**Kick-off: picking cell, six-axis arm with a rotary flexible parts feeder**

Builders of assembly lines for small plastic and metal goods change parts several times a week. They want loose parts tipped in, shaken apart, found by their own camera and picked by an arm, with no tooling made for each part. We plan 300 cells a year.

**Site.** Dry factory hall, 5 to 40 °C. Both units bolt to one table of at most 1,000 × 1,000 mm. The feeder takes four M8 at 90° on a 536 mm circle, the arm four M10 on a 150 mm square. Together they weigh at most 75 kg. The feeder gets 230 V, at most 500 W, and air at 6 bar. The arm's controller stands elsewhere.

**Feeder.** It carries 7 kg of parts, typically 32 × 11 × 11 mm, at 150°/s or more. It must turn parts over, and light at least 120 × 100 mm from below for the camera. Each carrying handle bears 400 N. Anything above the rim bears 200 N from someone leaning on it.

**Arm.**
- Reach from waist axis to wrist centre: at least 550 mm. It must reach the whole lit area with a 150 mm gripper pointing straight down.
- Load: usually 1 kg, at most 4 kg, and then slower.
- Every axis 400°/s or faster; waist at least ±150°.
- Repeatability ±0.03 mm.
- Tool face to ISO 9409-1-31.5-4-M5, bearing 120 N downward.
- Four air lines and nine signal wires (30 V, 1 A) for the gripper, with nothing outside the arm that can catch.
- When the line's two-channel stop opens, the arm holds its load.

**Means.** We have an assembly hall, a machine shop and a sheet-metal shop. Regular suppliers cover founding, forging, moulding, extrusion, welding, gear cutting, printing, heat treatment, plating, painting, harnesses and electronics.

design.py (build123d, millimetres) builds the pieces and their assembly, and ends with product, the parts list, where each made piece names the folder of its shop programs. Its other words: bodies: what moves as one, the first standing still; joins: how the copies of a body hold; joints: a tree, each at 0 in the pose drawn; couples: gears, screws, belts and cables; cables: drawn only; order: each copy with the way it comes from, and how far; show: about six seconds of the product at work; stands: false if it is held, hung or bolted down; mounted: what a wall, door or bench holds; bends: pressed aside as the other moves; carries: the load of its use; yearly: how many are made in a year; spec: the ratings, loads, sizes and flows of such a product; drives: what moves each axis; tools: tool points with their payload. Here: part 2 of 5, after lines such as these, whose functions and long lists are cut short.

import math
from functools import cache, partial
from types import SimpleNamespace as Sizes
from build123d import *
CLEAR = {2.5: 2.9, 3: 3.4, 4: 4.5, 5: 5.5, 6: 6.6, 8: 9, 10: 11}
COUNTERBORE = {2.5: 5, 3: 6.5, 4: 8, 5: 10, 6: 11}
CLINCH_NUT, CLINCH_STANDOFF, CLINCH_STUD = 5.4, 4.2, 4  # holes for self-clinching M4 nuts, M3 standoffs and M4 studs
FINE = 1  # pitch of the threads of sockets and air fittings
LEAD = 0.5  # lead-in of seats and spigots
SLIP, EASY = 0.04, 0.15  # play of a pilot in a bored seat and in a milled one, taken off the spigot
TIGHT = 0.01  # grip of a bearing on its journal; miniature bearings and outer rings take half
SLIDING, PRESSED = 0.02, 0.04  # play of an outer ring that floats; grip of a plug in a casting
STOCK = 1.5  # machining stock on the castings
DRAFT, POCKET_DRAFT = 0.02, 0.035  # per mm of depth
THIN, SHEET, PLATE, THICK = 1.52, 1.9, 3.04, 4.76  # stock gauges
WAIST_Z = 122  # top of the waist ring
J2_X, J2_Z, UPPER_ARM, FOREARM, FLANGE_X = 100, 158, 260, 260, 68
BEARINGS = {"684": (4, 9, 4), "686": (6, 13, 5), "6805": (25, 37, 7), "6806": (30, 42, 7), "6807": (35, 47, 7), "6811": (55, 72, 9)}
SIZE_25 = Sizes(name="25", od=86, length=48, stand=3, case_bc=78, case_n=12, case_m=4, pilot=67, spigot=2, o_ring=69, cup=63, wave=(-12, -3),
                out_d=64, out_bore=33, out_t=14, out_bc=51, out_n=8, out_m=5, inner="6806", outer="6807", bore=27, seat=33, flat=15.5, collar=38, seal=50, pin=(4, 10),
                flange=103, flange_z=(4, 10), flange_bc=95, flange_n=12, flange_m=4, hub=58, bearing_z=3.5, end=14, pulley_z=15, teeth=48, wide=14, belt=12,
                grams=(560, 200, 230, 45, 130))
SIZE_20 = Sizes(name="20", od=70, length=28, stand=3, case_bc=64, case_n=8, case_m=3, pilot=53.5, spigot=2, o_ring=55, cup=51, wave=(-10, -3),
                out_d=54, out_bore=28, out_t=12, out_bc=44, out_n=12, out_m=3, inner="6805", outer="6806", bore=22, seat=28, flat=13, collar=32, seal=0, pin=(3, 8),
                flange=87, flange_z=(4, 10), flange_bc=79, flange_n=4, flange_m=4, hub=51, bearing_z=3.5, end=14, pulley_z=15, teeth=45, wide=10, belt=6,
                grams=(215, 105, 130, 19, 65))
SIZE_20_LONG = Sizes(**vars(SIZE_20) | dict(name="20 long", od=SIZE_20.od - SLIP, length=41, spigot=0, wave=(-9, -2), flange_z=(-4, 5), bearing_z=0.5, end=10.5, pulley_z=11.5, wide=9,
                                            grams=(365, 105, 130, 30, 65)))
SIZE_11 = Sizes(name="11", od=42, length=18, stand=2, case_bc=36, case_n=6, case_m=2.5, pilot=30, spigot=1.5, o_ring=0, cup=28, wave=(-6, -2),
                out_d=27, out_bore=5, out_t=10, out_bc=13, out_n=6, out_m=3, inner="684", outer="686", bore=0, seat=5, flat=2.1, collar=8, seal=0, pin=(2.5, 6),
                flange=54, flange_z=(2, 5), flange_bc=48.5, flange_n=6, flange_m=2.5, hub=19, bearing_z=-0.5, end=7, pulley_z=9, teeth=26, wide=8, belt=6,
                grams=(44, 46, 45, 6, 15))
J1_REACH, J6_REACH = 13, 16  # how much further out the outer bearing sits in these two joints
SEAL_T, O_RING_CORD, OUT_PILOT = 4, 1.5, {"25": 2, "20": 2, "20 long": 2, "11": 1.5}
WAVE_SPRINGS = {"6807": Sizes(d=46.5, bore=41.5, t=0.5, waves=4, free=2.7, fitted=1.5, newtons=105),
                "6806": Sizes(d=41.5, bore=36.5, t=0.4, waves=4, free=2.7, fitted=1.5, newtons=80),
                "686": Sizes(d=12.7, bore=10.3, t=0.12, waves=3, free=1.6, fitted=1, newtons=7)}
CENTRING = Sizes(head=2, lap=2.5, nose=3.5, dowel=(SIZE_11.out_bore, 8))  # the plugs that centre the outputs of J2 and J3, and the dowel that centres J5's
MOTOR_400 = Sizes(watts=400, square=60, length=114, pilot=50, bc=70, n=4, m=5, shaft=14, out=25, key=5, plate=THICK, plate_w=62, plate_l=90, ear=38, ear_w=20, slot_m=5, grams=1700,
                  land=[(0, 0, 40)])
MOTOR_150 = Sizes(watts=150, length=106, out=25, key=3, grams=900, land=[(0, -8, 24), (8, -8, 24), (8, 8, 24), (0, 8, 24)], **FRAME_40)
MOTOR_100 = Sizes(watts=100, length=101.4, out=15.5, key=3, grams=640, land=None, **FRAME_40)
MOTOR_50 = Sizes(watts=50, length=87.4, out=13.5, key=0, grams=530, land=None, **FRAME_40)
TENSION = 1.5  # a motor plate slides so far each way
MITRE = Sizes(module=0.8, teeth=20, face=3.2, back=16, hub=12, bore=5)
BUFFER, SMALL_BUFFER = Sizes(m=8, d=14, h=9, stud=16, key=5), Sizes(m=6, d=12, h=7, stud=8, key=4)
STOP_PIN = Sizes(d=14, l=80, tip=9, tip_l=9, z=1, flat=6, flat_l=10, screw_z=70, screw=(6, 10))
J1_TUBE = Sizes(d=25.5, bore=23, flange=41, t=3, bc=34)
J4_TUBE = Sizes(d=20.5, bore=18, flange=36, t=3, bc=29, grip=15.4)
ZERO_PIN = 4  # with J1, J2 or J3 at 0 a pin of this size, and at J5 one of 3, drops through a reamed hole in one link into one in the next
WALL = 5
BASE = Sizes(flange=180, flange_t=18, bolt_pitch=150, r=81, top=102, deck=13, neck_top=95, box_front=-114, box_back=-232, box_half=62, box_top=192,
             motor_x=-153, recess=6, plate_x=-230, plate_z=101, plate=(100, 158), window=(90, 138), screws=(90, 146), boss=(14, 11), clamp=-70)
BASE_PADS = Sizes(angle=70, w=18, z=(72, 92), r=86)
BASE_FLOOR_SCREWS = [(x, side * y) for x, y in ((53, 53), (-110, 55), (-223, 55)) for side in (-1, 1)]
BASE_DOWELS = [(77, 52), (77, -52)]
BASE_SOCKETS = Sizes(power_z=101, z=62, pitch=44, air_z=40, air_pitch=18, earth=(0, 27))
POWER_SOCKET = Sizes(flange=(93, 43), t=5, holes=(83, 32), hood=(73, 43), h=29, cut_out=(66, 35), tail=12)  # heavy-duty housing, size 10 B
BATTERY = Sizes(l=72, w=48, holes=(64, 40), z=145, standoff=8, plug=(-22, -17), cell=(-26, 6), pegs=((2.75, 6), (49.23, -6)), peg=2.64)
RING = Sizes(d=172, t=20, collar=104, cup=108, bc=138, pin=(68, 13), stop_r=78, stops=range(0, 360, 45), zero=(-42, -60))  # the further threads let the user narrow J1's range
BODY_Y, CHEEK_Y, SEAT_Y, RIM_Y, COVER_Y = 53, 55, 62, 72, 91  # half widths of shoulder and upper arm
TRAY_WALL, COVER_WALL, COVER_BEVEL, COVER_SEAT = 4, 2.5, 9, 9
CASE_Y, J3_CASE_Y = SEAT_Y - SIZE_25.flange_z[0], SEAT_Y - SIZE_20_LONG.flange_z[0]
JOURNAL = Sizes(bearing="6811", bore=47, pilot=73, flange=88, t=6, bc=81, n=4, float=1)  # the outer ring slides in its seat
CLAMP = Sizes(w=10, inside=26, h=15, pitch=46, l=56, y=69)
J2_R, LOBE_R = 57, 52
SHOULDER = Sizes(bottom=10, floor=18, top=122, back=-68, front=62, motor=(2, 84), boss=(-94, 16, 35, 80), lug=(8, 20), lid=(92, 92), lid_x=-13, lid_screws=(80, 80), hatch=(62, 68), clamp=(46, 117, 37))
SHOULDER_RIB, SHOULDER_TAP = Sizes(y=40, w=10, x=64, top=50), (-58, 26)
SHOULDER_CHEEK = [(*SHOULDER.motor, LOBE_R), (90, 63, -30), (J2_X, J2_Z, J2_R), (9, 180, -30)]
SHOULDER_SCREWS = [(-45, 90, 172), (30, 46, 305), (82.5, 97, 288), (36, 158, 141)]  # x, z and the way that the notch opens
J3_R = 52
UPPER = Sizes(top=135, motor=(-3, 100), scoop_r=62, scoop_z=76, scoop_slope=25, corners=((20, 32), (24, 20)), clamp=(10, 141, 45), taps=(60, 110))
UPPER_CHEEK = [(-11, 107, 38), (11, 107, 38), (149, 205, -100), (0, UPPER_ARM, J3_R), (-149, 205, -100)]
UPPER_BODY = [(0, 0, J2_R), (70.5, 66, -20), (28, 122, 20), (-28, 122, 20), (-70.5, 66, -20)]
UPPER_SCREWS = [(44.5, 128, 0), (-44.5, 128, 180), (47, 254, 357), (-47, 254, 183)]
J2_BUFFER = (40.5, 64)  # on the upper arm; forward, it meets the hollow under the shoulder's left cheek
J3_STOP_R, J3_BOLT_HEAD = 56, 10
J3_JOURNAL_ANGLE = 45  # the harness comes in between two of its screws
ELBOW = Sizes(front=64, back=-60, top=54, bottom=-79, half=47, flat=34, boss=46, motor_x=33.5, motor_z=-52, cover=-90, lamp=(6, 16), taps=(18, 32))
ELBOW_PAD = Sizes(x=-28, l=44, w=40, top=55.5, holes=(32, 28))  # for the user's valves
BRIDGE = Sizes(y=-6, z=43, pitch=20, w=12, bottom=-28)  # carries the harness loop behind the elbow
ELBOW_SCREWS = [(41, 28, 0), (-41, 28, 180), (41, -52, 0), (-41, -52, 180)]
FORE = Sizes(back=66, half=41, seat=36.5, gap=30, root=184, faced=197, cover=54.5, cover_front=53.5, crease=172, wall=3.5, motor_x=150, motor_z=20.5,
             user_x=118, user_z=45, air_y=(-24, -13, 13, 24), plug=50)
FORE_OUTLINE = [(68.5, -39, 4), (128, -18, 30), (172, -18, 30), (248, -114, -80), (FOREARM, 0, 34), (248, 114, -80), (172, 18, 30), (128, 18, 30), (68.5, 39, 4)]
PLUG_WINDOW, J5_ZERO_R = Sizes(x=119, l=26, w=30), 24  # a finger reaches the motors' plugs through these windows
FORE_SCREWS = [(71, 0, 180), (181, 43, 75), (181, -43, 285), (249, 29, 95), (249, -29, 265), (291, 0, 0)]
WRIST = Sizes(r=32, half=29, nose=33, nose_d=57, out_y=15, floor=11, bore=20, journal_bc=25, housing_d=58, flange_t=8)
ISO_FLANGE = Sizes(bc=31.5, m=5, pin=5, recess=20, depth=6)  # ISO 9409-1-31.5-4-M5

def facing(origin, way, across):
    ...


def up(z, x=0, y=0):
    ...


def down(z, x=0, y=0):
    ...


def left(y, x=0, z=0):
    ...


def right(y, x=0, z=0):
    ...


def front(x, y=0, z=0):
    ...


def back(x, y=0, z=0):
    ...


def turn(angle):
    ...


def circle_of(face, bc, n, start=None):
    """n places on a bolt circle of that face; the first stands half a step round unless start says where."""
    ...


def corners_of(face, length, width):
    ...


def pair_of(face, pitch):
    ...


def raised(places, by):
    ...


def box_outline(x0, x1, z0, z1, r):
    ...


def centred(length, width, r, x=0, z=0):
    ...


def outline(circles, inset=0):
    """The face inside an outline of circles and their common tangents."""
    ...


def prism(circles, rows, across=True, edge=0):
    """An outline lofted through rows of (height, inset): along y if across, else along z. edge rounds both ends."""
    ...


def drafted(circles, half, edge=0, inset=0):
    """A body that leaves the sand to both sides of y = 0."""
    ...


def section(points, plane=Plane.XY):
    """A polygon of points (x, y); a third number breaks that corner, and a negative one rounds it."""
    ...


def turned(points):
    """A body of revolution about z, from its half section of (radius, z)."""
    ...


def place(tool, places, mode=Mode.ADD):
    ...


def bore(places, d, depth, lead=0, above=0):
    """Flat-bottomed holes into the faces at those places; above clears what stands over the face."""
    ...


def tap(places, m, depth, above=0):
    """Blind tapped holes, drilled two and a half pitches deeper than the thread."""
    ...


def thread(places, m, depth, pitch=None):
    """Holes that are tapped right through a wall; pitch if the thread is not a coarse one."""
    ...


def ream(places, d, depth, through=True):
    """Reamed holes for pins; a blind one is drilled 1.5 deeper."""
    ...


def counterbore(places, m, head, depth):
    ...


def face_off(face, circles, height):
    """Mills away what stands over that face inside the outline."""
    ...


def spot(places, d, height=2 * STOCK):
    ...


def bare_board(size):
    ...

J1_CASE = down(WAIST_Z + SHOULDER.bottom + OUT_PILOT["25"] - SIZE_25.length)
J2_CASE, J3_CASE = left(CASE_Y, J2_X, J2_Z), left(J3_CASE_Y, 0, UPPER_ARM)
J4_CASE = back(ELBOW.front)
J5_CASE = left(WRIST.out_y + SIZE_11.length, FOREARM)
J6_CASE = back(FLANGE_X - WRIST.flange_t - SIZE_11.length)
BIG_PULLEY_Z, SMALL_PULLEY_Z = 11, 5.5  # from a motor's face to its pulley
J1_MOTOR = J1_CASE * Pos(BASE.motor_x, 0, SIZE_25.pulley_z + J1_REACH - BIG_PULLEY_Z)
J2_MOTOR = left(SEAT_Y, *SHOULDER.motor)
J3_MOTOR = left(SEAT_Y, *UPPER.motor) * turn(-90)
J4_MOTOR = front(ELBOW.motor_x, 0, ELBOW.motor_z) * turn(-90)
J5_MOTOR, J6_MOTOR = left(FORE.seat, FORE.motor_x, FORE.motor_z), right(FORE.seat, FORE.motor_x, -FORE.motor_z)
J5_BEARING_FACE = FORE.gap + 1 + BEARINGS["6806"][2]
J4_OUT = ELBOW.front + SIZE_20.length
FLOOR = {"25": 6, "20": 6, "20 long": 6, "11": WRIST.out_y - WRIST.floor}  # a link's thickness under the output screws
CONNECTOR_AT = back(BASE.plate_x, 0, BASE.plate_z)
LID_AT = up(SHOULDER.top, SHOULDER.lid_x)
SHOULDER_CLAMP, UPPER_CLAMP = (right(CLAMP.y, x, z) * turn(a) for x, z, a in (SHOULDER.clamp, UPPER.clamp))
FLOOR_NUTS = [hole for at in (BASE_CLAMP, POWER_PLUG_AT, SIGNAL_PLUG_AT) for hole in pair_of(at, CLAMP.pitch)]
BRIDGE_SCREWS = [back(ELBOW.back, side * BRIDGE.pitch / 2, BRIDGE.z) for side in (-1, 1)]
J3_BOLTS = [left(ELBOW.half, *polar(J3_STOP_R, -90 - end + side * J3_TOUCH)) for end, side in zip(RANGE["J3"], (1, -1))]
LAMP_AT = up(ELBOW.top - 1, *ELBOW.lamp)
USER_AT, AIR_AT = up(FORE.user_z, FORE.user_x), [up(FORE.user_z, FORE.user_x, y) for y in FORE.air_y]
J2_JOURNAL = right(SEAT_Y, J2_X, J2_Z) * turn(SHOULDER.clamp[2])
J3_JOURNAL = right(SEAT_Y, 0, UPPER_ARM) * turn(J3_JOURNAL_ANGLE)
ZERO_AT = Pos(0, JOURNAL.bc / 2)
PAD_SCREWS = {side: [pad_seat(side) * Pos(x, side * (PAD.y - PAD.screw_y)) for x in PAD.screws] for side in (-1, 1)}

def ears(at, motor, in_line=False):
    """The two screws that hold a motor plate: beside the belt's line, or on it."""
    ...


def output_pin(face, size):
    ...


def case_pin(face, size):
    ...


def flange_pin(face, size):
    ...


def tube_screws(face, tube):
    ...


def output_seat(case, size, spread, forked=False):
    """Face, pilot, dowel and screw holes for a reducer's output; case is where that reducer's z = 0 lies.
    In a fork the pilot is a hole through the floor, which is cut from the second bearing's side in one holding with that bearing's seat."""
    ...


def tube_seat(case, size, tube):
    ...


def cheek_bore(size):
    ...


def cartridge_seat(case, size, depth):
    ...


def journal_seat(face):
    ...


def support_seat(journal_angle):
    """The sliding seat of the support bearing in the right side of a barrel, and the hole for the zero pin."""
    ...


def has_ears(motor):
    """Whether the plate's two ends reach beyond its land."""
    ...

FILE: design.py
def motor_seat(at, motor, depth, in_line=False, blind=False):
    reach, wide = 2 * motor.ear + motor.ear_w, motor.ear_w + 2 * TENSION + 1
    if motor.land:
        face_off(at, [(x, y, r + TENSION + 0.5) for x, y, r in motor.land], 2 * STOCK)
    if has_ears(motor):
        face_off(at, centred(reach + 2 * TENSION, wide - TENSION, 5) if in_line else centred(wide, min(reach, 2 * motor.ear + 17), 5), 2 * STOCK)
    (tap if blind else thread)(ears(at, motor, in_line), motor.slot_m, depth)


def clamp_seat(at):
    face_off(at, centred(CLAMP.w + 8, CLAMP.l + 8, 5), 2 * STOCK)
    tap(pair_of(at, CLAMP.pitch), 4, 8)


def clamp_pad(at):
    """The raised pad on which a harness clamp sits."""
    place(prism(centred(CLAMP.w + 2, CLAMP.l + 2, 3), [(SEAT_Y - CLAMP.y, -0.4), (STOCK, 0)], across=False), [at])


def rim_faces(y, screws, m, depth):
    """Both rims, faced, with the threads for the covers."""
    for side in (left, right):
        face_off(side(y), centred(800, 800, 1), 2 * STOCK)
        tap([side(y, x, z) for x, z, _ in screws], m, depth)


def trays(circles, screws, floor, rim, wall, boss, start=None):
    """The drafted pockets in both cheeks, less the bosses for the covers' screws."""
    top = rim + 2 * STOCK
    slope = (top - floor) * POCKET_DRAFT
    with BuildPart() as pocket:
        add(prism(start or circles, [(floor, wall + slope), (top + 2, wall)], edge=1.5))
        place(turned([(0, -1), (boss + slope, -1), (boss, top - floor + 3), (0, top - floor + 3)]), [left(floor, x, z) for x, z, _ in screws], Mode.SUBTRACT)
        mirror(about=Plane.XZ)
    return pocket.part


def window(circles, y0, y1):
    """A core through a floor at y0, with its print out to y1."""
    return prism(circles, [(y0, 0), (y1, abs(y1 - y0) * POCKET_DRAFT)])


def round_window(x, z, d, y0, y1):
    return window([(x, z, d / 2 - STOCK)], y0, y1)


def motor_window(motor, x, z):
    return centred(motor.square + 6, motor.square + 6, 5, x, z)


PRINT_Y = RIM_Y + 12


# ---------------------------------------------------------------- base
def base_walls(inset, z0, deck):
    """Barrel, neck and motor box, each rising from z0."""
    def rising(circles, top, edge):
        return prism(circles, [(z0, inset - (top - z0) * DRAFT), (top, inset)], across=False, edge=edge)

    half = BASE.box_half
    with BuildPart() as walls:
        add(rising([(0, 0, BASE.r)], deck, 3 if inset else 0))
        add(rising(box_outline(BASE.motor_x, 0, 1 - half, half - 1, 10), min(deck - 4, BASE.neck_top - inset), 3))
        add(rising(box_outline(BASE.box_back + (3 if inset else 0), BASE.box_front, -half, half, 10), BASE.box_top - inset, 3))
    return walls.part


def base_pads(z0, z1, reach, half):
    """Blocks on both sides of the barrel."""
    block = prism(box_outline(BASE.r - 3, reach, -half, half, 2), [(z0, (z0 - z1) * DRAFT), (z1, 0)], across=False)
    return [turn(side * BASE_PADS.angle) * block for side in (-1, 1)]


@cache
def base_outside():
    with BuildPart() as body:
        add(base_walls(0, -10, BASE.top + STOCK))
        add(prism(centred(BASE.flange, BASE.flange, 15), [(-10, -0.6), (BASE.flange_t + STOCK, 0)], across=False, edge=2))
        add(base_pads(*BASE_PADS.z, BASE_PADS.r, BASE_PADS.w / 2))
        split(bisect_by=Plane.XY.offset(-STOCK))
    return body.part


@cache
def base_core():
    ledge = J1_MOTOR.position.Z - STOCK
    with BuildPart() as core:
        add(base_walls(WALL, -20, BASE.top - BASE.deck))
        add(prism([(0, 0, RING.cup / 2 - STOCK)], [(BASE.top - 20, -0.5), (BASE.top + 15, 0.7)], across=False))
        for side in (-1, 1):
            add(prism(centred(48, 32, 4, BASE.motor_x, side * 48.5), [(ledge, 0), (ledge + 11, 0)], across=False), mode=Mode.SUBTRACT)
        place(turned([(0, -STOCK), (8, -STOCK), (8, 20, -3), (0, 20)]), [Pos(x, y) for x, y in BASE_FLOOR_SCREWS], Mode.SUBTRACT)
        d, deep = BASE.boss
        place(turned([(0, -deep), (d / 2, -deep, -2), (d / 2 + 1, 0), (0, 0)]), corners_of(CONNECTOR_AT, *BASE.screws), Mode.SUBTRACT)
    return core.part


def floor_outline(inset=0):
    half = BASE.box_half
    with BuildSketch() as plan:
        Circle(BASE.r - inset)
        add(outline(box_outline(BASE.box_back + 2, 0, -half, half, 10), inset))
        fillet(plan.vertices().filter_by_position(Axis.X, -BASE.r, -10), 10)
    return plan.face()


def floor_screws(z):
    return [down(z, x, y) for x, y in BASE_FLOOR_SCREWS]


def make_base():
    with BuildPart() as base:
        add(base_outside())
        add(base_core(), mode=Mode.SUBTRACT)
        face_off(down(0), centred(500, 500, 1), 2 * STOCK)
        extrude(floor_outline(), BASE.recess, dir=(0, 0, 1), mode=Mode.SUBTRACT)
        tap(floor_screws(BASE.recess), 4, 9)
        bore([down(0, x, y) for x, y in BASE_DOWELS], 8, BASE.flange_t + STOCK, LEAD)
        bolts = corners_of(up(BASE.flange_t), BASE.bolt_pitch, BASE.bolt_pitch)
        spot(bolts, 19)
        bore(bolts, CLEAR[10], BASE.flange_t)
        spot([up(BASE.top)], RING.d + 4)
        bore([up(BASE.top)], RING.cup, BASE.deck + 1, LEAD)
        thread(circle_of(up(BASE.top), RING.bc, 8), 6, BASE.deck)
        ream([up(BASE.top, *RING.pin)], SIZE_25.pin[0], BASE.deck)
        motor_seat(J1_MOTOR, MOTOR_400, 10)
        face_off(CONNECTOR_AT, centred(BASE.plate[0] + 1, BASE.plate[1] + 1, 6.5), 8)
        face_off(CONNECTOR_AT * up(-7), centred(*BASE.window, 7), 7)
        face_off(CONNECTOR_AT * up(-BASE.boss[1] - 1), centred(*BASE.window, 7), BASE.boss[1] - 6)  # trims the bosses
        thread(corners_of(CONNECTOR_AT, *BASE.screws), 4, BASE.boss[1])
    return base.part


def make_floor_plate():
    with BuildPart() as plate:
        extrude(floor_outline(0.4), SHEET, dir=(0, 0, 1))
        bore(floor_screws(0), CLEAR[4], SHEET)
        bore(raised(FLOOR_NUTS, SHEET - BASE.recess), CLINCH_NUT, SHEET)
    return plate.part


POWER_AT = Pos(0, BASE.plate_z - BASE_SOCKETS.power_z, PLATE)
SIGNAL_AT, BASE_USER_AT = (Pos(side * BASE_SOCKETS.pitch / 2, BASE.plate_z - BASE_SOCKETS.z, PLATE) for side in (-1, 1))
BASE_AIR_AT = [Pos((k - 1.5) * BASE_SOCKETS.air_pitch, BASE.plate_z - BASE_SOCKETS.air_z, PLATE) for k in range(4)]
BATTERY_AT, ARM_EARTH = down(PLATE, 0, BASE.plate_z - BATTERY.z), down(0, *BASE_SOCKETS.earth)


def make_connector_plate():
    with BuildPart() as plate:
        extrude(outline(centred(*BASE.plate, 6)), PLATE)
        bore(corners_of(up(PLATE), *BASE.screws), CLEAR[4], PLATE)
        face_off(POWER_AT * up(-PLATE), centred(*POWER_SOCKET.cut_out, 2), PLATE)
        thread(corners_of(POWER_AT, *POWER_SOCKET.holes), 4, PLATE)
        thread([SIGNAL_AT], 20, PLATE, FINE)
        thread([BASE_USER_AT], 10, PLATE, FINE)
        thread(BASE_AIR_AT, 8, PLATE, FINE)
        bore(raised(corners_of(BATTERY_AT, *BATTERY.holes), PLATE), CLINCH_STANDOFF, PLATE)
        bore([ARM_EARTH], CLINCH_STUD, PLATE)
    return plate.part


def make_battery_board():
    with BuildPart() as board:
        add(bare_board(BATTERY))
        bore([up(1.6, *BATTERY.cell) * Pos(x, y) for x, y in BATTERY.pegs], BATTERY.peg, 1.6)  # for a Keystone 2460 holder of one AA cell
    return board.part


# ---------------------------------------------------------------- shoulder
SHOULDER_TAPS = [side(BODY_Y, *SHOULDER_TAP) for side in (left, right)]  # for the user's cable ties


@cache
def shoulder_outside():
    s = SHOULDER
    (boss_x, boss_half, *boss_z), (lug_x, lug_y), (lug_r, lug_top) = s.boss, RING.zero, s.lug
    with BuildPart() as body:
        add(drafted(SHOULDER_CHEEK, RIM_Y + STOCK))
        add(drafted(box_outline(s.back, s.front + 8, s.bottom - STOCK, s.top + 10, 8), BODY_Y, edge=3))
        add(drafted(box_outline(boss_x, s.back + 6, *boss_z, 5), boss_half, edge=2))
        add(prism(box_outline(lug_x - lug_r, lug_x + lug_r, s.bottom - 1, lug_top, 3), [(1 - BODY_Y, -0.4), (lug_y - lug_r, 0)]))
        add(trays(SHOULDER_CHEEK, SHOULDER_SCREWS, SEAT_Y + STOCK, RIM_Y, TRAY_WALL, 4.5), mode=Mode.SUBTRACT)
        clamp_pad(SHOULDER_CLAMP)
    return body.part


@cache
def shoulder_core():
    s, (x, z) = SHOULDER, SHOULDER.motor
    top, far, high = s.top + 5, J2_X + J2_R + 18, J2_Z + J2_R + 18
    fork = [(s.back - 10, top + 6, 6), (s.front - 42, top - 22, -22), (s.front - 14, top - 36, -14), (s.front + 6, s.bottom - 8, 6),
            (far - 20, s.bottom + 6, 20), (far - 20, high - 20, 20), (s.back + 4, high - 20, 20)]
    room = [(s.back + WALL + 4, s.floor + STOCK + 5, 5), (s.front - WALL - 6, s.floor + STOCK + 5, 5), (s.front - 15, top - 38, 9), (s.front - 34, s.top - 14, 8), (s.back + WALL + 4, s.top - 11, 5)]
    with BuildPart() as core:
        add(drafted(fork, CHEEK_Y))
        rib = prism([(0, s.bottom + 10, SHOULDER_RIB.w / 2), (0, SHOULDER_RIB.top, SHOULDER_RIB.w / 2)], [(-5, -1), (0, 0)], across=False)
        place(rib, [front(SHOULDER_RIB.x, side * SHOULDER_RIB.y) for side in (-1, 1)], Mode.SUBTRACT)
        add(prism(room, [(WALL - BODY_Y, 0), (BODY_Y - WALL, 0)], edge=3))
        place(turned([(0, -11), (7, -11, -2), (8, 0), (0, 0)]), SHOULDER_TAPS, Mode.SUBTRACT)
        add(prism(centred(*s.hatch, 8), [(s.top - 15, 0), (s.top + 10, 0)], across=False))
        add(window(motor_window(MOTOR_400, x, z), BODY_Y - 12, PRINT_Y))
        add(window([(x, z - 27, 19), (x + 15, z + 15, 16), (x - 15, z + 15, 16)], 12 - BODY_Y, -PRINT_Y))
        add(round_window(J2_X, J2_Z, SIZE_25.od + 1, CHEEK_Y - 2, PRINT_Y))
        add(round_window(J2_X, J2_Z, JOURNAL.pilot, 2 - CHEEK_Y, -PRINT_Y))
    return core.part


J1_IN_SHOULDER = Pos(0, 0, -WAIST_Z) * J1_CASE


def make_shoulder():
    s, (boss_x, _, boss_low, boss_top) = SHOULDER, SHOULDER.boss
    with BuildPart() as shoulder:
        add(shoulder_outside())
        add(shoulder_core(), mode=Mode.SUBTRACT)
        rim_faces(RIM_Y, SHOULDER_SCREWS, 4, 9)
        face_off(down(s.bottom), centred(200, 200, 1), 3 * STOCK)
        output_seat(J1_IN_SHOULDER, SIZE_25, SIZE_25.od)
        spot([up(s.floor)], SIZE_25.out_bc + 11)
        tube_seat(J1_IN_SHOULDER, SIZE_25, J1_TUBE)
        bore([down(boss_low - 1, -RING.stop_r)], STOP_PIN.d, boss_top - boss_low + 2)
        thread([back(boss_x - 1, 0, STOP_PIN.screw_z)], STOP_PIN.screw[0], -boss_x - RING.stop_r - STOP_PIN.flat + 1.5)
        ream([down(s.bottom, *RING.zero)], ZERO_PIN, s.lug[1] + 0.7 - s.bottom)
        tap(PAD_SCREWS[-1] + PAD_SCREWS[1], 3, 7)
        tap(SHOULDER_TAPS, 4, 6)
        face_off(LID_AT, centred(s.lid[0] + 1, s.lid[1] + 1, 9.6), 5 * STOCK)
        thread(corners_of(LID_AT, *s.lid_screws), 4, 8)
        cartridge_seat(J2_CASE, SIZE_25, SEAT_Y - CHEEK_Y)
        journal_seat(J2_JOURNAL)
        motor_seat(J2_MOTOR, MOTOR_400, 12, blind=True)
        clamp_seat(SHOULDER_CLAMP)
    return shoulder.part


def make_shoulder_lid():
    with BuildPart() as lid:
        extrude(outline(centred(*SHOULDER.lid, 9.5)), SHEET)
        bore(corners_of(up(SHEET), *SHOULDER.lid_screws), CLEAR[4], SHEET)
    return lid.part


# ---------------------------------------------------------------- upper arm
BARREL_OUT = CASE_Y - SIZE_25.length
UPPER_TAPS = [front(UPPER_CHEEK[1][0] + UPPER_CHEEK[1][2], side * UPPER.taps[0], UPPER.taps[1]) for side in (-1, 1)]


@cache
def upper_arm_outside():
    floor = BARREL_OUT + OUT_PILOT["25"] + STOCK
    with BuildPart() as body:
        add(drafted(UPPER_CHEEK, RIM_Y + STOCK))
        add(drafted(UPPER_BODY, BODY_Y, edge=2.5, inset=-0.4))
        add(trays(UPPER_CHEEK, UPPER_SCREWS, SEAT_Y + STOCK, RIM_Y, TRAY_WALL, 4.5), mode=Mode.SUBTRACT)
        clamp_pad(UPPER_CLAMP)
        add(prism([(0, 0, J2_R - WALL)], [(floor, 1.5), (BODY_Y + 5, 0.3)], edge=3), mode=Mode.SUBTRACT)
    return body.part


def scoop(extra=0):
    """The hollow in the arm's front into which the forearm folds."""
    r = UPPER.scoop_r + extra
    along = facing((J3_R - 1.5, 0, UPPER.scoop_z), (-math.sin(math.radians(UPPER.scoop_slope)), 0, math.cos(math.radians(UPPER.scoop_slope))), (0, 1, 0))
    with BuildPart() as hollow:
        place(turned([(0, -12), (r, -4), (r, 105), (0, 113)]), [along * Pos(0, -UPPER.scoop_r)])
        Box(500, 2 * CHEEK_Y, 500, mode=Mode.INTERSECT)
    return hollow.part


def reliefs(extra=0):
    """The bevels on the body's top edges, front and back, which the folded forearm's covers and fittings pass."""
    x = UPPER_BODY[2][0] + UPPER_BODY[2][2]
    bevels = [drafted([(x - wide + 2, UPPER.top + 8, 6), (x + 8, UPPER.top - high + 1, 6), (x + 8, UPPER.top + 8, 6)], CHEEK_Y, inset=-extra) for wide, high in UPPER.corners]
    return [bevels[0], mirror(bevels[1], about=Plane.YZ, mode=Mode.PRIVATE)]


@cache
def upper_arm_core():
    x, z = UPPER.motor
    inner, floor = BODY_Y - WALL, BARREL_OUT - FLOOR["25"] - STOCK
    with BuildPart() as core:
        add(prism(box_outline(-44, 44, J2_R + 1, UPPER.top - WALL, 6), [(-inner, 0), (inner, 0)], edge=3))
        add([scoop(WALL), *reliefs(WALL)], mode=Mode.SUBTRACT)
        add(prism([(0, 0, J2_R - WALL), (0, 30, 42)], [(12 - BODY_Y, 0), (floor, 0)], edge=3))
        place(turned([(0, -BUFFER.stud - 8), (8, -BUFFER.stud - 8, -3), (9, 0), (0, 0)]), [left(BODY_Y, *J2_BUFFER)], Mode.SUBTRACT)
        add(drafted(box_outline(-J3_R - 18, J3_R + 18, UPPER.top + 1, UPPER_ARM + J3_R + 18, 15), CHEEK_Y))
        add([scoop(), *reliefs()])
        add(window(motor_window(MOTOR_150, x, z), inner - 5, PRINT_Y))
        add(window(box_outline(x - 38, x + 24, z - 18, z + 22, 14), 5 - inner, -PRINT_Y))
        add(round_window(0, 0, BEARINGS[JOURNAL.bearing][1] - 5, 15 - BODY_Y, -BODY_Y - 15))
        add(round_window(0, UPPER_ARM, cheek_bore(SIZE_20_LONG), CHEEK_Y - 2, PRINT_Y))
        add(round_window(0, UPPER_ARM, JOURNAL.pilot, 2 - CHEEK_Y, -PRINT_Y))
    return core.part


def make_upper_arm():
    with BuildPart() as arm:
        add(upper_arm_outside())
        add(upper_arm_core(), mode=Mode.SUBTRACT)
        rim_faces(RIM_Y, UPPER_SCREWS, 4, 8)
        output_seat(left(CASE_Y), SIZE_25, SIZE_25.od + 4, forked=True)
        spot([right(FLOOR["25"] - BARREL_OUT)], SIZE_25.out_bc + 11)
        support_seat(SHOULDER.clamp[2])
        tap([left(BODY_Y, *J2_BUFFER)], BUFFER.m, BUFFER.stud + 2)
        cartridge_seat(J3_CASE, SIZE_20_LONG, SEAT_Y - CHEEK_Y)
        journal_seat(J3_JOURNAL)
        motor_seat(J3_MOTOR, MOTOR_150, SEAT_Y - BODY_Y + WALL)
        clamp_seat(UPPER_CLAMP)
        tap(UPPER_TAPS, 4, 7, above=1)
        thread([left(SEAT_Y + STOCK, 0, UPPER_ARM - J3_STOP_R)], SMALL_BUFFER.m, SEAT_Y + STOCK - CHEEK_Y)
        bore([right(SEAT_Y + STOCK, 0, UPPER_ARM - J3_STOP_R)], 9, SEAT_Y + STOCK - CHEEK_Y)  # lets a driver through to the buffer
    return arm.part


# ---------------------------------------------------------------- elbow
ELBOW_OUT = J3_CASE_Y - SIZE_20_LONG.length
ELBOW_BEVEL = ELBOW.half - ELBOW.flat
ELBOW_TAPS = [facing((x, side * (ELBOW.half - ELBOW_BEVEL / 2), ELBOW.top - ELBOW_BEVEL / 2), (0, side, 1), (1, 0, 0)) for x in ELBOW.taps for side in (-1, 1)]  # for the user's cable ties
ELBOW_PAD_AT = up(ELBOW_PAD.top, ELBOW_PAD.x)


def elbow_section(inset=0, top=0, bottom=0):
    """The elbow's eight-sided section, as (y, z)."""
    e, bevel = ELBOW, ELBOW_BEVEL
    high, low, lean = e.top - top, e.bottom + bottom, e.flat * DRAFT
    half = [(e.flat, low, -3), (e.half, low + bevel, -3), (e.half, high - bevel, -3), (e.flat, high, -3)]
    ring = [(0, low - lean), *half, (0, high + lean), *((-y, z, r) for y, z, r in half[::-1])]
    middle = (high + low) / 2
    return [(p[0] * (1 - inset / e.half), middle + (p[1] - middle) * (1 - inset / (high - middle)), *p[2:]) for p in ring]


@cache
def elbow_outside():
    e = ELBOW
    with BuildPart() as body:
        extrude(section(elbow_section(), Plane.YZ), 100, both=True)
        add(drafted(box_outline(e.back - STOCK, e.front + STOCK, -100, 100, 2), BODY_Y), mode=Mode.INTERSECT)
        add(prism([(0, 0, e.boss)], [(e.flat, -0.5), (BODY_Y + STOCK, 0)], edge=1))
        add(prism([(0, 0, e.boss)], [(-e.flat, -0.5), (-BODY_Y, 0)], edge=1))
        add(drafted(centred(ELBOW_PAD.l, 8, 1.2, ELBOW_PAD.x, ELBOW_PAD.top + STOCK - 4), ELBOW_PAD.w / 2))
        add(prism([(0, 0, SIZE_20.od / 2 + 2)], [(ELBOW_OUT + OUT_PILOT["20"] + STOCK, 0), (BODY_Y + 5, -0.9)], edge=1), mode=Mode.SUBTRACT)
    return body.part


@cache
def elbow_core():
    e, wall = ELBOW, J4_CASE.position.X - SIZE_20.flange_z[1] - 4
    with BuildPart() as core:
        extrude(section(elbow_section(WALL), Plane.YZ.offset(wall)), wall - e.back + 20, dir=(-1, 0, 0))
        add(drafted(box_outline(e.back - 18, wall + 5, -100, 100, 2), BODY_Y), mode=Mode.INTERSECT)
        floor = ELBOW_OUT - FLOOR["20 long"] - STOCK
        add(prism([(0, 0, SIZE_20.od / 2 + 6)], [(floor + 5, 0), (BODY_Y, -1)], edge=3), mode=Mode.SUBTRACT)
        add(prism([(0, 0, SIZE_20.out_bc / 2 + 3)], [(floor, 0), (floor + 5, -7)]), mode=Mode.SUBTRACT)  # a cone, which clears J4's motor
        place(turned([(0, -1), (6, -1), (6, 16, -3), (0, 16)]), [front(e.back - STOCK, y, z) for y, z, _ in ELBOW_SCREWS], Mode.SUBTRACT)
        add(drafted(box_outline(e.back - STOCK - 1, e.back + 14, BRIDGE.z - 5, e.top, 2), BRIDGE.pitch / 2 + 5, edge=1), mode=Mode.SUBTRACT)
        place(turned([(0, -17), (6, -17, -3), (7, 0), (0, 0)]), J3_BOLTS, Mode.SUBTRACT)
        place(turned([(0, -5), (17, -5), (16, 7, -3), (0, 7)]), [front(wall, 0, e.motor_z - 4)])  # room to pass the belt over the motor's pulley
        place(turned([(0, -1), (5, -1), (5, 6), (0, 6)]), circle_of(back(wall), SIZE_20.flange_bc, SIZE_20.flange_n), Mode.SUBTRACT)
        place(turned([(0, -10), (8, -10, -2), (9, 0), (0, 0)]), [LAMP_AT], Mode.SUBTRACT)
        place(turned([(0, -9.5), (4, -9.5, -2), (5, 0), (0, 0)]), ELBOW_TAPS + corners_of(ELBOW_PAD_AT, *ELBOW_PAD.holes), Mode.SUBTRACT)
        pad = wall - e.motor_x - PLATE + STOCK
        place(turned([(0, -1), (6, -1), (5.7, pad), (0, pad)]), [back(wall, y * MOTOR_100.ear, e.motor_z) for y in (-1, 1)], Mode.SUBTRACT)
        place(turned([(0, -5), (SIZE_20.od / 2 - STOCK, -5), (SIZE_20.od / 2 - STOCK, 28), (0, 30)]), [front(wall)])
        add(round_window(0, 0, BEARINGS[JOURNAL.bearing][1] - 5, 15 - BODY_Y, -BODY_Y - 15))
    return core.part


def make_elbow():
    e, s = ELBOW, SIZE_20
    with BuildPart() as elbow:
        add(elbow_outside())
        add(elbow_core(), mode=Mode.SUBTRACT)
        for face in (front(e.front), back(e.back), left(BODY_Y), ELBOW_PAD_AT):
            face_off(face, centred(200, 200, 1), 3 * STOCK)
        tap([back(e.back, y, z) for y, z, _ in ELBOW_SCREWS] + BRIDGE_SCREWS, 4, 9)
        output_seat(left(J3_CASE_Y), SIZE_20_LONG, s.od + 2, forked=True)
        spot([right(FLOOR["20 long"] - ELBOW_OUT)], s.out_bc + 11)
        support_seat(J3_JOURNAL_ANGLE)
        bore([front(e.front)], s.flange, s.flange_z[1], LEAD)
        bore([front(e.front)], s.od, s.flange_z[1] + 5)
        thread(circle_of(front(e.front - s.flange_z[1]), s.flange_bc, s.flange_n), s.flange_m, 10)
        ream([flange_pin(front(e.front - s.flange_z[1]), s)], s.pin[0], 4)
        pads = [at * down(PLATE) for at in ears(J4_MOTOR, MOTOR_100)]
        spot(pads, 13)
        tap(pads, 3, 7)
        tap(J3_BOLTS, 6, 11.5)
        tap(ELBOW_TAPS, 4, 5, above=0.5)
        tap(corners_of(ELBOW_PAD_AT, *ELBOW_PAD.holes), 4, 5.5)
        spot([LAMP_AT], 16)
        thread([LAMP_AT], 10, 10, FINE)
    return elbow.part

def make_harness_bridge():
    b = BRIDGE
    with BuildPart() as bridge:
        with BuildSketch():
            add(outline(centred(b.pitch + 10, 10, 3, z=-b.z)))
            add(outline(box_outline(b.y - b.w / 2, b.y + b.w / 2, -b.z, -b.bottom, 3)))
        extrude(amount=PLATE)
        bore(pair_of(up(PLATE, 0, -b.z) * turn(90), b.pitch), CLEAR[4], PLATE)
        thread(pair_of(up(PLATE, b.y), CLAMP.pitch), 4, PLATE)
    return bridge.part


# ---------------------------------------------------------------- forearm
@cache
def forearm_outside():
    f = FORE
    tray = [(J4_OUT + 16, -36, 10), *FORE_OUTLINE[1:-1], (J4_OUT + 16, 36, 10)]
    with BuildPart() as body:
        add(drafted(FORE_OUTLINE, f.half + STOCK))
        add(trays(FORE_OUTLINE, FORE_SCREWS[1:], f.seat + STOCK, f.half, f.wall, 3.5, tray), mode=Mode.SUBTRACT)
        add(prism([(FOREARM, 0, 25)], [(-f.seat, 0), (-J5_BEARING_FACE - STOCK, 0.1)]))
    return body.part


@cache
def forearm_core():
    f, floor = FORE, J4_OUT + FLOOR["20"] + STOCK
    with BuildPart() as core:
        add(drafted(box_outline(f.root + 0.6, FOREARM + 52, -66, 66, 6), f.gap - STOCK, edge=4))
        add(prism([(floor + 4, -35, 4), (135, -38.5, 4), (f.root - WALL - 4, -38.5, 4), (f.root - WALL - 4, 38.5, 4), (135, 38.5, 4), (floor + 4, 35, 4)], [(-f.gap, 0), (f.gap, 0)], edge=3))
        add(drafted(centred(44, 84, 3.5, f.motor_x), f.half + 12))
        place(turned([(0, 0), (f.plug / 2 - STOCK, 0), (f.plug / 2 - STOCK, 16), (0, 16)]), [front(f.root - 10)])
        depth = J4_OUT - OUT_PILOT["20"] - STOCK - f.back
        place(turned([(0, -depth), (SIZE_20.od / 2 + 1.5, -depth, -1), (SIZE_20.od / 2 + 1.5, 18), (0, 20)]), [back(f.back)])
        add(round_window(FOREARM, 0, SIZE_11.od + 1, f.gap - 2, f.half + 12))
        add(round_window(FOREARM, 0, BEARINGS["6806"][1], 2 - f.gap, -f.half - 12))
    return core.part


def make_forearm():
    f, cast_gap = FORE, FORE.gap - STOCK
    with BuildPart() as arm:
        add(forearm_outside())
        add(forearm_core(), mode=Mode.SUBTRACT)
        face_off(back(f.back), centred(200, 200, 1), 3 * STOCK)
        rim_faces(f.half, FORE_SCREWS, 3, 6)
        face_off(up(-f.user_z), box_outline(f.faced, FOREARM + 46, -f.gap, f.gap, 10), 2 * f.user_z)  # the inside of the fork, wherever the wrist swings
        output_seat(J4_CASE, SIZE_20, SIZE_20.od + 1)
        tube_seat(J4_CASE, SIZE_20, J4_TUBE)
        bore([front(f.root)], f.plug, f.root - J4_OUT - FLOOR["20"], above=2 * STOCK)
        cartridge_seat(J5_CASE, SIZE_11, J5_CASE.position.Y + SIZE_11.flange_z[0] - cast_gap)
        spot([right(J5_BEARING_FACE, FOREARM)], 54)
        bore([right(J5_BEARING_FACE, FOREARM)], BEARINGS["6806"][1], J5_BEARING_FACE - cast_gap, LEAD)  # the outer ring slides in it
        ream([right(J5_BEARING_FACE, FOREARM - J5_ZERO_R)], ZERO_PIN - 1, J5_BEARING_FACE - cast_gap)
        for at, side, z in ((J5_MOTOR, left, -f.motor_z), (J6_MOTOR, right, f.motor_z)):
            motor_seat(at, MOTOR_50, f.seat - f.gap + 2, in_line=True)
            face_off(side(f.gap - 0.5, PLUG_WINDOW.x, z), centred(PLUG_WINDOW.l, PLUG_WINDOW.w, 5), f.half - f.gap)
        face_off(USER_AT, centred(18, 64, 6), WALL)
        thread([USER_AT], 10, WALL + 3, FINE)
        thread(AIR_AT, 8, WALL + 3, FINE)
    return arm.part


# ---------------------------------------------------------------- wrist
@cache
def wrist_outside():
    w = WRIST
    with BuildPart() as body:
        add(drafted([(0, 0, w.r - 0.6)], w.half + STOCK))
        place(turned([(0, 0), (w.nose_d / 2, 0), (w.nose_d / 2, 2 * w.nose), (0, 2 * w.nose)]), [front(0)])
        add(drafted(box_outline(-2 * w.r, w.nose + STOCK, -2 * w.r, 2 * w.r, 1), w.half + STOCK), mode=Mode.INTERSECT)
        add(prism([(0, 0, SIZE_11.od / 2)], [(w.out_y + OUT_PILOT["11"] + STOCK, 0.6), (w.half + 5, 0)], edge=3), mode=Mode.SUBTRACT)
    return body.part


def make_wrist():
    w, s = WRIST, SIZE_11
    case = left(w.out_y + s.length)
    with BuildPart() as wrist:
        add(wrist_outside())
        for face in (left(w.half), right(w.half), front(w.nose)):
            face_off(face, centred(100, 100, 1), 3 * STOCK)
        bore([left(w.half)], s.od + 3, w.half - w.out_y - OUT_PILOT["11"])
        output_seat(case, s, s.od, forked=True)
        bore([right(w.half)], w.bore, w.half + w.floor, LEAD)
        bore([front(w.nose)], w.bore, w.nose, LEAD)
        tap(circle_of(right(w.half), w.journal_bc, 4), 2.5, 6)
        tap(circle_of(front(w.nose), s.flange_bc, 4), 3, 6)
        ream([flange_pin(front(w.nose), s)], s.pin[0], s.pin[1] / 2, through=False)
        ream([right(w.half, -J5_ZERO_R)], ZERO_PIN - 1, 4, through=False)
    return wrist.part


# ---------------------------------------------------------------- covers
def notches(places, d, seat, height):
    """The pockets in a cover's edge in which its screw heads lie; each opens along the x of its place."""
    pocket = prism([(0, 0, d / 2), (20, 0, d / 2 + 3)], [(seat, 0), (height + 1, (seat - height) * 0.06)], across=False)
    place(pocket, places, Mode.SUBTRACT)


def bosses(places, d, wall, seat, height):
    """What carries those pockets inside the cover."""
    r = d / 2 + wall
    place(prism([(0, 0, d / 2 + 0.3), (20, 0, d / 2 + 3)], [(-2, 0), (seat, -(seat + 2) * POCKET_DRAFT)], across=False), places, Mode.SUBTRACT)
    place(prism([(0, 0, r), (20, 0, r + 3)], [(seat - wall, 0), (height + 1, (seat - height) * 0.06)], across=False), places, Mode.SUBTRACT)


def cover_screws(screws):
    return [Pos(x, y) * turn(a) for x, y, a in screws]


def bevelled(circles, wall=0):
    """The body of a side cover, or with wall the room in it. It stands on z = 0, which lies on the link's rim."""
    high, knee = COVER_Y - RIM_Y, COVER_Y - RIM_Y - COVER_BEVEL
    rows = [(-1, wall), (knee - 0.4 * wall, wall + 0.4), (high - wall, COVER_BEVEL + 0.4 * wall)]
    with BuildPart() as body:
        add(prism(circles, rows, across=False))
        layers = body.edges().group_by(Axis.Z)
        fillet(layers[2] + layers[4], 4 - wall)
    return body.part


def cover_outside(body, screws, m, seat, height):
    with BuildPart() as cover:
        add(body)
        split(bisect_by=Plane.XY)
        notches(cover_screws(screws), COUNTERBORE[m] + 0.5, seat, height)
    return cover.part


def cover_room(body, screws, m, wall, seat, height):
    with BuildPart() as room:
        add(body)
        bosses(cover_screws(screws), COUNTERBORE[m] + 0.5, wall, seat, height)
        place(turned([(0, -1), (CLEAR[m] / 2 + 0.1, -1), (CLEAR[m] / 2, seat), (0, seat)]), cover_screws(screws))
    return room.part


def cover_halves(outer, inner, screws, m, wall, seat, height):
    """A moulded cover as its outer body and the room that its core leaves."""
    return cover_outside(outer, screws, m, seat, height), cover_room(inner, screws, m, wall, seat, height)


def moulded(outside, room):
    with BuildPart() as cover:
        add(outside)
        add(room, mode=Mode.SUBTRACT)
    return cover.part


def side_cover(circles, screws):
    return cover_halves(bevelled(circles), bevelled(circles, COVER_WALL), screws, 4, COVER_WALL, COVER_SEAT, COVER_Y - RIM_Y)


@cache
def right_shoulder_cover():
    return side_cover(SHOULDER_CHEEK, SHOULDER_SCREWS)


def left_shoulder_cover():
    return [mirror(half, about=Plane.XZ) for half in right_shoulder_cover()]


def upper_arm_cover():
    return side_cover(UPPER_CHEEK, UPPER_SCREWS)


FORE_COVER_WALL, FORE_COVER_SEAT, HEAD_SEAT = 2, 4.5, 6


def forearm_cover_body(wall=0):
    """Flat over the wrist; higher, with bevelled edges, over the motors; and falling toward the root, which folds between the cheeks."""
    f = FORE
    rear, nose = f.cover - f.half - wall, f.cover_front - f.half - wall
    rows = [(50, rear - 5, 29), (f.motor_x - 10, rear, 34), (f.crease, rear, 36), (f.crease + 9, nose, 50), (310, nose, 50)]
    with BuildPart() as body:
        loft([section([(-flat - 25 + 0.4 * wall, -3), (flat + 25 - 0.4 * wall, -3), (flat - 0.3 * wall, top), (0.3 * wall - flat, top)], Plane.YZ.offset(x)) for x, top, flat in rows], ruled=True)
        shape = [(max(x, f.back + 4), z, r) for x, z, r in FORE_OUTLINE]
        add(prism(shape, [(-1, wall), (nose - 2 + 0.6 * wall, wall + 0.3), (rear + 1, wall + 1.8)], across=False), mode=Mode.INTERSECT)
    return body.part


def forearm_cover():
    return cover_halves(forearm_cover_body(), forearm_cover_body(FORE_COVER_WALL), FORE_SCREWS, 3, FORE_COVER_WALL, FORE_COVER_SEAT, FORE.cover - FORE.half)


def head_cover_body(wall=0):
    high = ELBOW.back - ELBOW.cover
    rows = [(-1, 0, 0, 0), (HEAD_SEAT + 2 - 0.4 * wall, 0.4, 0, 0), (high - wall, 9 - 0.3 * wall, 8, 10)]
    with BuildPart() as body:
        loft([section(elbow_section(inset + wall, top, bottom), Plane.XY.offset(z)) for z, inset, top, bottom in rows], ruled=True)
    return body.part


def head_cover():
    return cover_halves(head_cover_body(), head_cover_body(COVER_WALL), ELBOW_SCREWS, 4, COVER_WALL, HEAD_SEAT, ELBOW.back - ELBOW.cover)


def make_right_shoulder_cover():
    return moulded(*right_shoulder_cover())


def make_left_shoulder_cover():
    return moulded(*left_shoulder_cover())


def make_upper_arm_cover():
    return moulded(*upper_arm_cover())


def make_forearm_cover():
    return moulded(*forearm_cover())


def make_head_cover():
    return moulded(*head_cover())


# ---------------------------------------------------------------- turned pieces of the joints
def seal_z(size, reach):
    return size.bearing_z + reach - 1 - SEAL_T


def bearing_bore(size, start, reach=0):
    """The inside of a cartridge's hub, from its outer end to z = start: a lip, the sliding seat of wave spring and bearing, and a wider bore for the seal or as relief."""
    _, outer, wide = BEARINGS[size.outer]
    lip, face = outer / 2 - (2 if size.bore else 1), size.bearing_z + reach
    stop = face + wide + WAVE_SPRINGS[size.outer].fitted
    seat = (outer + SLIDING) / 2
    hub = [(lip, size.end + reach), (lip, stop), (seat, stop)]
    if size.seal:
        seal, wide = seal_z(size, reach), size.seal / 2
        relief = [(wide, seal - 1), (wide + 0.6, seal - 3), (wide + 0.6, start)] if reach else [(wide, start, LEAD)]
        return [*hub, (seat, seal + SEAL_T, LEAD), (wide, seal + SEAL_T), *relief]
    if reach:
        return [*hub, (seat, face - 1), (seat + 0.4, face - 2.5), (seat + 0.4, start)]
    return [*hub, (seat, start, LEAD)]


def cartridge_housing(size):
    z0, z1 = size.flange_z
    spigot, pilot, flange = (size.pilot - SLIP) / 2, (cheek_bore(size) - SLIP) / 2, (size.flange - EASY) / 2
    edge = LEAD if size.bore else 0.3
    cap = (size.od + SLIP) / 2
    underside = [(spigot, -size.spigot, edge), (spigot, 0), (pilot, 0, edge), (pilot, z0)] if size.spigot else [(cap, 0), (cap, z0, edge)]
    with BuildPart() as housing:
        add(turned([*underside, (flange, z0, 0.3), (flange, z1, edge), (size.hub / 2, z1), (size.hub / 2, size.end, edge), *bearing_bore(size, -size.spigot)]))
        bore(circle_of(up(z1), size.case_bc, size.case_n, 0), CLEAR[size.case_m], z1)
        bore(circle_of(up(z1), size.flange_bc, size.flange_n), CLEAR[size.flange_m], z1 - z0)
        ream([case_pin(up(z1), size)], size.pin[0], z1)
        ream([flange_pin(up(z1), size)], size.pin[0], z1 - z0)
    return housing.part


def make_j2_housing():
    return cartridge_housing(SIZE_25)


def make_j3_housing():
    return cartridge_housing(SIZE_20_LONG)


def make_elbow_housing():
    return cartridge_housing(SIZE_20)


def make_j5_housing():
    return cartridge_housing(SIZE_11)


RING_FACE = J1_CASE.position.Z - WAIST_Z


def make_waist_ring():
    s, top = SIZE_25, RING_FACE
    cup, floor = (RING.cup - EASY) / 2, s.flange_z[1]
    with BuildPart() as ring:
        add(turned([(s.od / 2 + SLIP / 2, 0), (s.od / 2 + SLIP / 2, top - 8, LEAD), (RING.collar / 2, top - 8, LEAD), (RING.collar / 2, top), (RING.d / 2, top, 1), (RING.d / 2, top + RING.t, LEAD),
                    (cup, top + RING.t), (cup, floor, 1), (s.hub / 2, floor), (s.hub / 2, s.end + J1_REACH, LEAD), *bearing_bore(s, 0, J1_REACH)]))
        bore(circle_of(up(floor), s.case_bc, s.case_n, 0), CLEAR[s.case_m], floor)
        ream([case_pin(up(floor), s)], s.pin[0], floor)
        counterbore(circle_of(down(top), RING.bc, 8), 6, 7, RING.t)
        thread([turn(a) * down(top, RING.stop_r) for a in RING.stops], BUFFER.m, RING.t)
        ream([down(top) * Pos(*RING.pin)], s.pin[0], RING.t)
        ream([down(top) * Pos(*RING.zero)], ZERO_PIN, RING.t)
    return ring.part


J6_FLOOR, J6_MOUTH = J6_CASE.position.X - WRIST.nose, 1 - SIZE_11.length


def make_j6_housing():
    s, outer, hub = SIZE_11, WRIST.housing_d / 2, (WRIST.bore - SLIP) / 2
    seat = s.od / 2 + SLIP / 2
    with BuildPart() as housing:
        add(turned([(seat, 0), (seat, J6_MOUTH + 3, 0.3), (outer - 1.5, J6_MOUTH + 3), (outer - 1.5, J6_MOUTH), (outer, J6_MOUTH, 0.3), (outer, J6_FLOOR, LEAD),
                    (hub, J6_FLOOR), (hub, s.end + J6_REACH, LEAD), *bearing_bore(s, 0, J6_REACH)]))
        counterbore(circle_of(up(J6_FLOOR), s.case_bc, s.case_n, 0), s.case_m, 3, J6_FLOOR)
        bore(circle_of(up(J6_FLOOR), s.flange_bc, 4), CLEAR[3], J6_FLOOR - J6_MOUTH - 3)
        ream([case_pin(up(J6_FLOOR), s)], s.pin[0], J6_FLOOR)
        ream([flange_pin(up(J6_FLOOR), s)], s.pin[0], s.pin[1] / 2, through=False)
        tap([turn(a) * front(outer, 0, J6_MOUTH + 11) for a in range(0, 360, 90)], 3, 4)
    return housing.part


def flat(at, z0, z1):
    """A flat along a shaft, at that distance from its axis."""
    with Locations((at, 0, z0)):
        Box(10, 40, z1 - z0, align=(Align.MIN, Align.CENTER, Align.MIN), mode=Mode.SUBTRACT)


def input_shaft(size, reach=0, seat_z=None, seat_l=None):
    """From the inner end: journal, seat of the wave generator, collar for the seal, journal, seat of the pulley."""
    inner, _, inner_w = BEARINGS[size.inner]
    outer, _, _ = BEARINGS[size.outer]
    shoulder = size.out_t - size.length
    seat_z, edge = seat_z or size.pulley_z + reach, 0.4 if size.bore else 0.2
    end, journal = seat_z + (seat_l or size.wide), size.bearing_z + reach
    grip = TIGHT if size.bore else TIGHT / 2
    a, b, seat = (inner + grip) / 2, (outer + grip) / 2, size.seat / 2
    nose = [(size.collar / 2, journal - 1.8), (size.collar / 2 - 0.6, journal)] if size.seal else [(size.collar / 2, journal, 0.2)]  # a long lead-in for the seal's lip
    with BuildPart() as shaft:
        add(turned([(size.bore / 2, shoulder - inner_w), (a, shoulder - inner_w, edge), (a, shoulder), (seat + TIGHT, shoulder, edge), (seat + TIGHT, size.wave[1]),
                    (size.collar / 2, size.wave[1]), *nose, (b, journal), (b, seat_z, edge / 2), (seat - TIGHT, seat_z), (seat - TIGHT, end, edge), (size.bore / 2, end)]))
        flat(size.flat, shoulder, size.wave[1])
        flat(size.flat, seat_z, end)
    return shaft.part


def make_j1_shaft():
    return input_shaft(SIZE_25, J1_REACH)


def make_j2_shaft():
    return input_shaft(SIZE_25)


def make_j3_shaft():
    return input_shaft(SIZE_20_LONG)


def make_elbow_shaft():
    return input_shaft(SIZE_20)


def make_j5_shaft():
    return input_shaft(SIZE_11)


MITRE_SEAT = 9.5


def make_j6_shaft():
    return input_shaft(SIZE_11, J6_REACH, J6_CASE.position.X - MITRE.back, MITRE_SEAT)


def centring_plug(size):
    """It is pressed through a link's floor, and its nose enters the bore of the reducer's output."""
    c, floor = CENTRING, FLOOR[size.name]
    head, shank, nose = size.out_bore / 2 + c.lap, (size.out_bore + PRESSED) / 2, (size.out_bore - SLIDING) / 2
    with BuildPart() as plug:
        add(turned([(0, -floor - c.nose), (nose, -floor - c.nose, LEAD), (nose, 0.5 - floor), (shank, 1 - floor), (shank, 0), (head, 0), (head, c.head, LEAD), (0, c.head)]))
    return plug.part


def make_j2_pilot():
    return centring_plug(SIZE_25)


def make_j3_pilot():
    return centring_plug(SIZE_20_LONG)


def make_stop_pin():
    p, r = STOP_PIN, (STOP_PIN.d - EASY) / 2
    with BuildPart() as pin:
        add(turned([(0, 0), (p.tip / 2, 0, LEAD), (p.tip / 2, p.tip_l), (r, p.tip_l + 5), (r, p.l, LEAD), (0, p.l)]))
        flat(p.flat, p.screw_z - p.z - p.flat_l / 2, p.screw_z - p.z + p.flat_l / 2)
    return pin.part


def make_journal():
    inner, _, wide = BEARINGS[JOURNAL.bearing]
    j, cheek, face = JOURNAL, CHEEK_Y - SEAT_Y, BODY_Y - SEAT_Y
    pilot, seat = (j.pilot - SLIP) / 2, (inner + TIGHT) / 2
    with BuildPart() as journal:
        add(turned([(j.bore / 2, face - wide, 1), (seat, face - wide, LEAD), (seat, face), (seat + 2, face), (seat + 2, cheek), (pilot, cheek, LEAD), (pilot, 0),
                    (j.flange / 2, 0, 0.3), (j.flange / 2, j.t, LEAD), (j.bore / 2, j.t, 3)]))
        bore(circle_of(up(j.t), j.bc, j.n) + [up(j.t) * ZERO_AT], CLEAR[4], j.t)
    return journal.part


# The mitre shaft and its journal are drawn along z, which is the distance from the wrist's middle.
JOURNAL_NOSE, JOURNAL_FACE = MITRE.back + 2, FORE.gap + 9
MITRE_PULLEY_Z = FORE.seat + SMALL_PULLEY_Z


def make_wrist_journal():
    inner, _, wide = BEARINGS["6806"]
    hole, nose, seat, lip = (BEARINGS["686"][1] - TIGHT / 2) / 2, (WRIST.bore - SLIP) / 2, (inner + TIGHT) / 2, FORE.gap + 1 + wide
    with BuildPart() as journal:
        add(turned([(hole, JOURNAL_NOSE, 0.3), (nose, JOURNAL_NOSE, LEAD), (nose, WRIST.half), (seat, WRIST.half, 0.4), (seat, lip), (seat + 1.5, lip), (seat + 1.5, JOURNAL_FACE), (hole, JOURNAL_FACE, 0.3)]))
        bore(circle_of(up(JOURNAL_FACE), WRIST.journal_bc, 4), CLEAR[2.5], JOURNAL_FACE - WRIST.half)
    return journal.part


def make_mitre_shaft():
    seat, journal = MITRE.bore / 2 - TIGHT, (BEARINGS["686"][0] + TIGHT / 2) / 2
    start, end = MITRE.back - MITRE_SEAT, MITRE_PULLEY_Z + SIZE_11.wide
    with BuildPart() as shaft:
        add(turned([(0, start), (seat, start, 0.2), (seat, MITRE.back), (4, MITRE.back), (4, JOURNAL_NOSE - 1), (journal, JOURNAL_NOSE - 1), (journal, MITRE_PULLEY_Z, 0.2),
                    (seat, MITRE_PULLEY_Z), (seat, end, 0.2), (0, end)]))
        flat(SIZE_11.flat, start, MITRE.back)
        flat(SIZE_11.flat, MITRE_PULLEY_Z, end)
    return shaft.part


def make_tool_flange():
    t, s, iso, pilot = WRIST.flange_t, SIZE_11, ISO_FLANGE, OUT_PILOT["11"]
    with BuildPart() as flange:
        add(turned([(0, 0), (s.out_d / 2, 0), (s.out_d / 2, -pilot, 0.3), (s.out_d / 2 + 3, -pilot), (s.out_d / 2 + 3, 0), (WRIST.housing_d / 2, 0, 0.3), (WRIST.housing_d / 2, t, LEAD),
                    (iso.recess / 2, t, LEAD), (iso.recess / 2, t - iso.depth), (0, t - iso.depth)]))
        bore(circle_of(up(t - iso.depth), s.out_bc, s.out_n), CLEAR[s.out_m], t - iso.depth)
        ream([output_pin(up(t - iso.depth), s)], s.pin[0], t - iso.depth)
        thread(circle_of(up(t), iso.bc, 4), iso.m, t + pilot)
        bore([up(t, 0, iso.bc / 2)], iso.pin, t + pilot, 0.3)
    return flange.part


def guide_tube(tube, length):
    """It hangs on its flange, centred by a pilot, and keeps the harness off the turning shaft; both mouths are rounded."""
    r, inner, pilot = tube.d / 2, tube.bore / 2, (tube.d + 0.5 - SLIP) / 2
    with BuildPart() as guide:
        add(turned([(inner, -tube.t, -2), (tube.flange / 2, -tube.t, LEAD), (tube.flange / 2, 0), (pilot, 0), (pilot, FLOOR["25"] - 0.5), (r, FLOOR["25"] + 1), (r, length), (inner, length, -1)]))
        bore(tube_screws(down(-tube.t), tube), CLEAR[3], tube.t)
    return guide.part


def tube_length(size, reach=0):
    return FLOOR[size.name] + size.length + size.pulley_z + reach + size.wide + 2


def make_j1_tube():
    return guide_tube(J1_TUBE, tube_length(SIZE_25, J1_REACH))
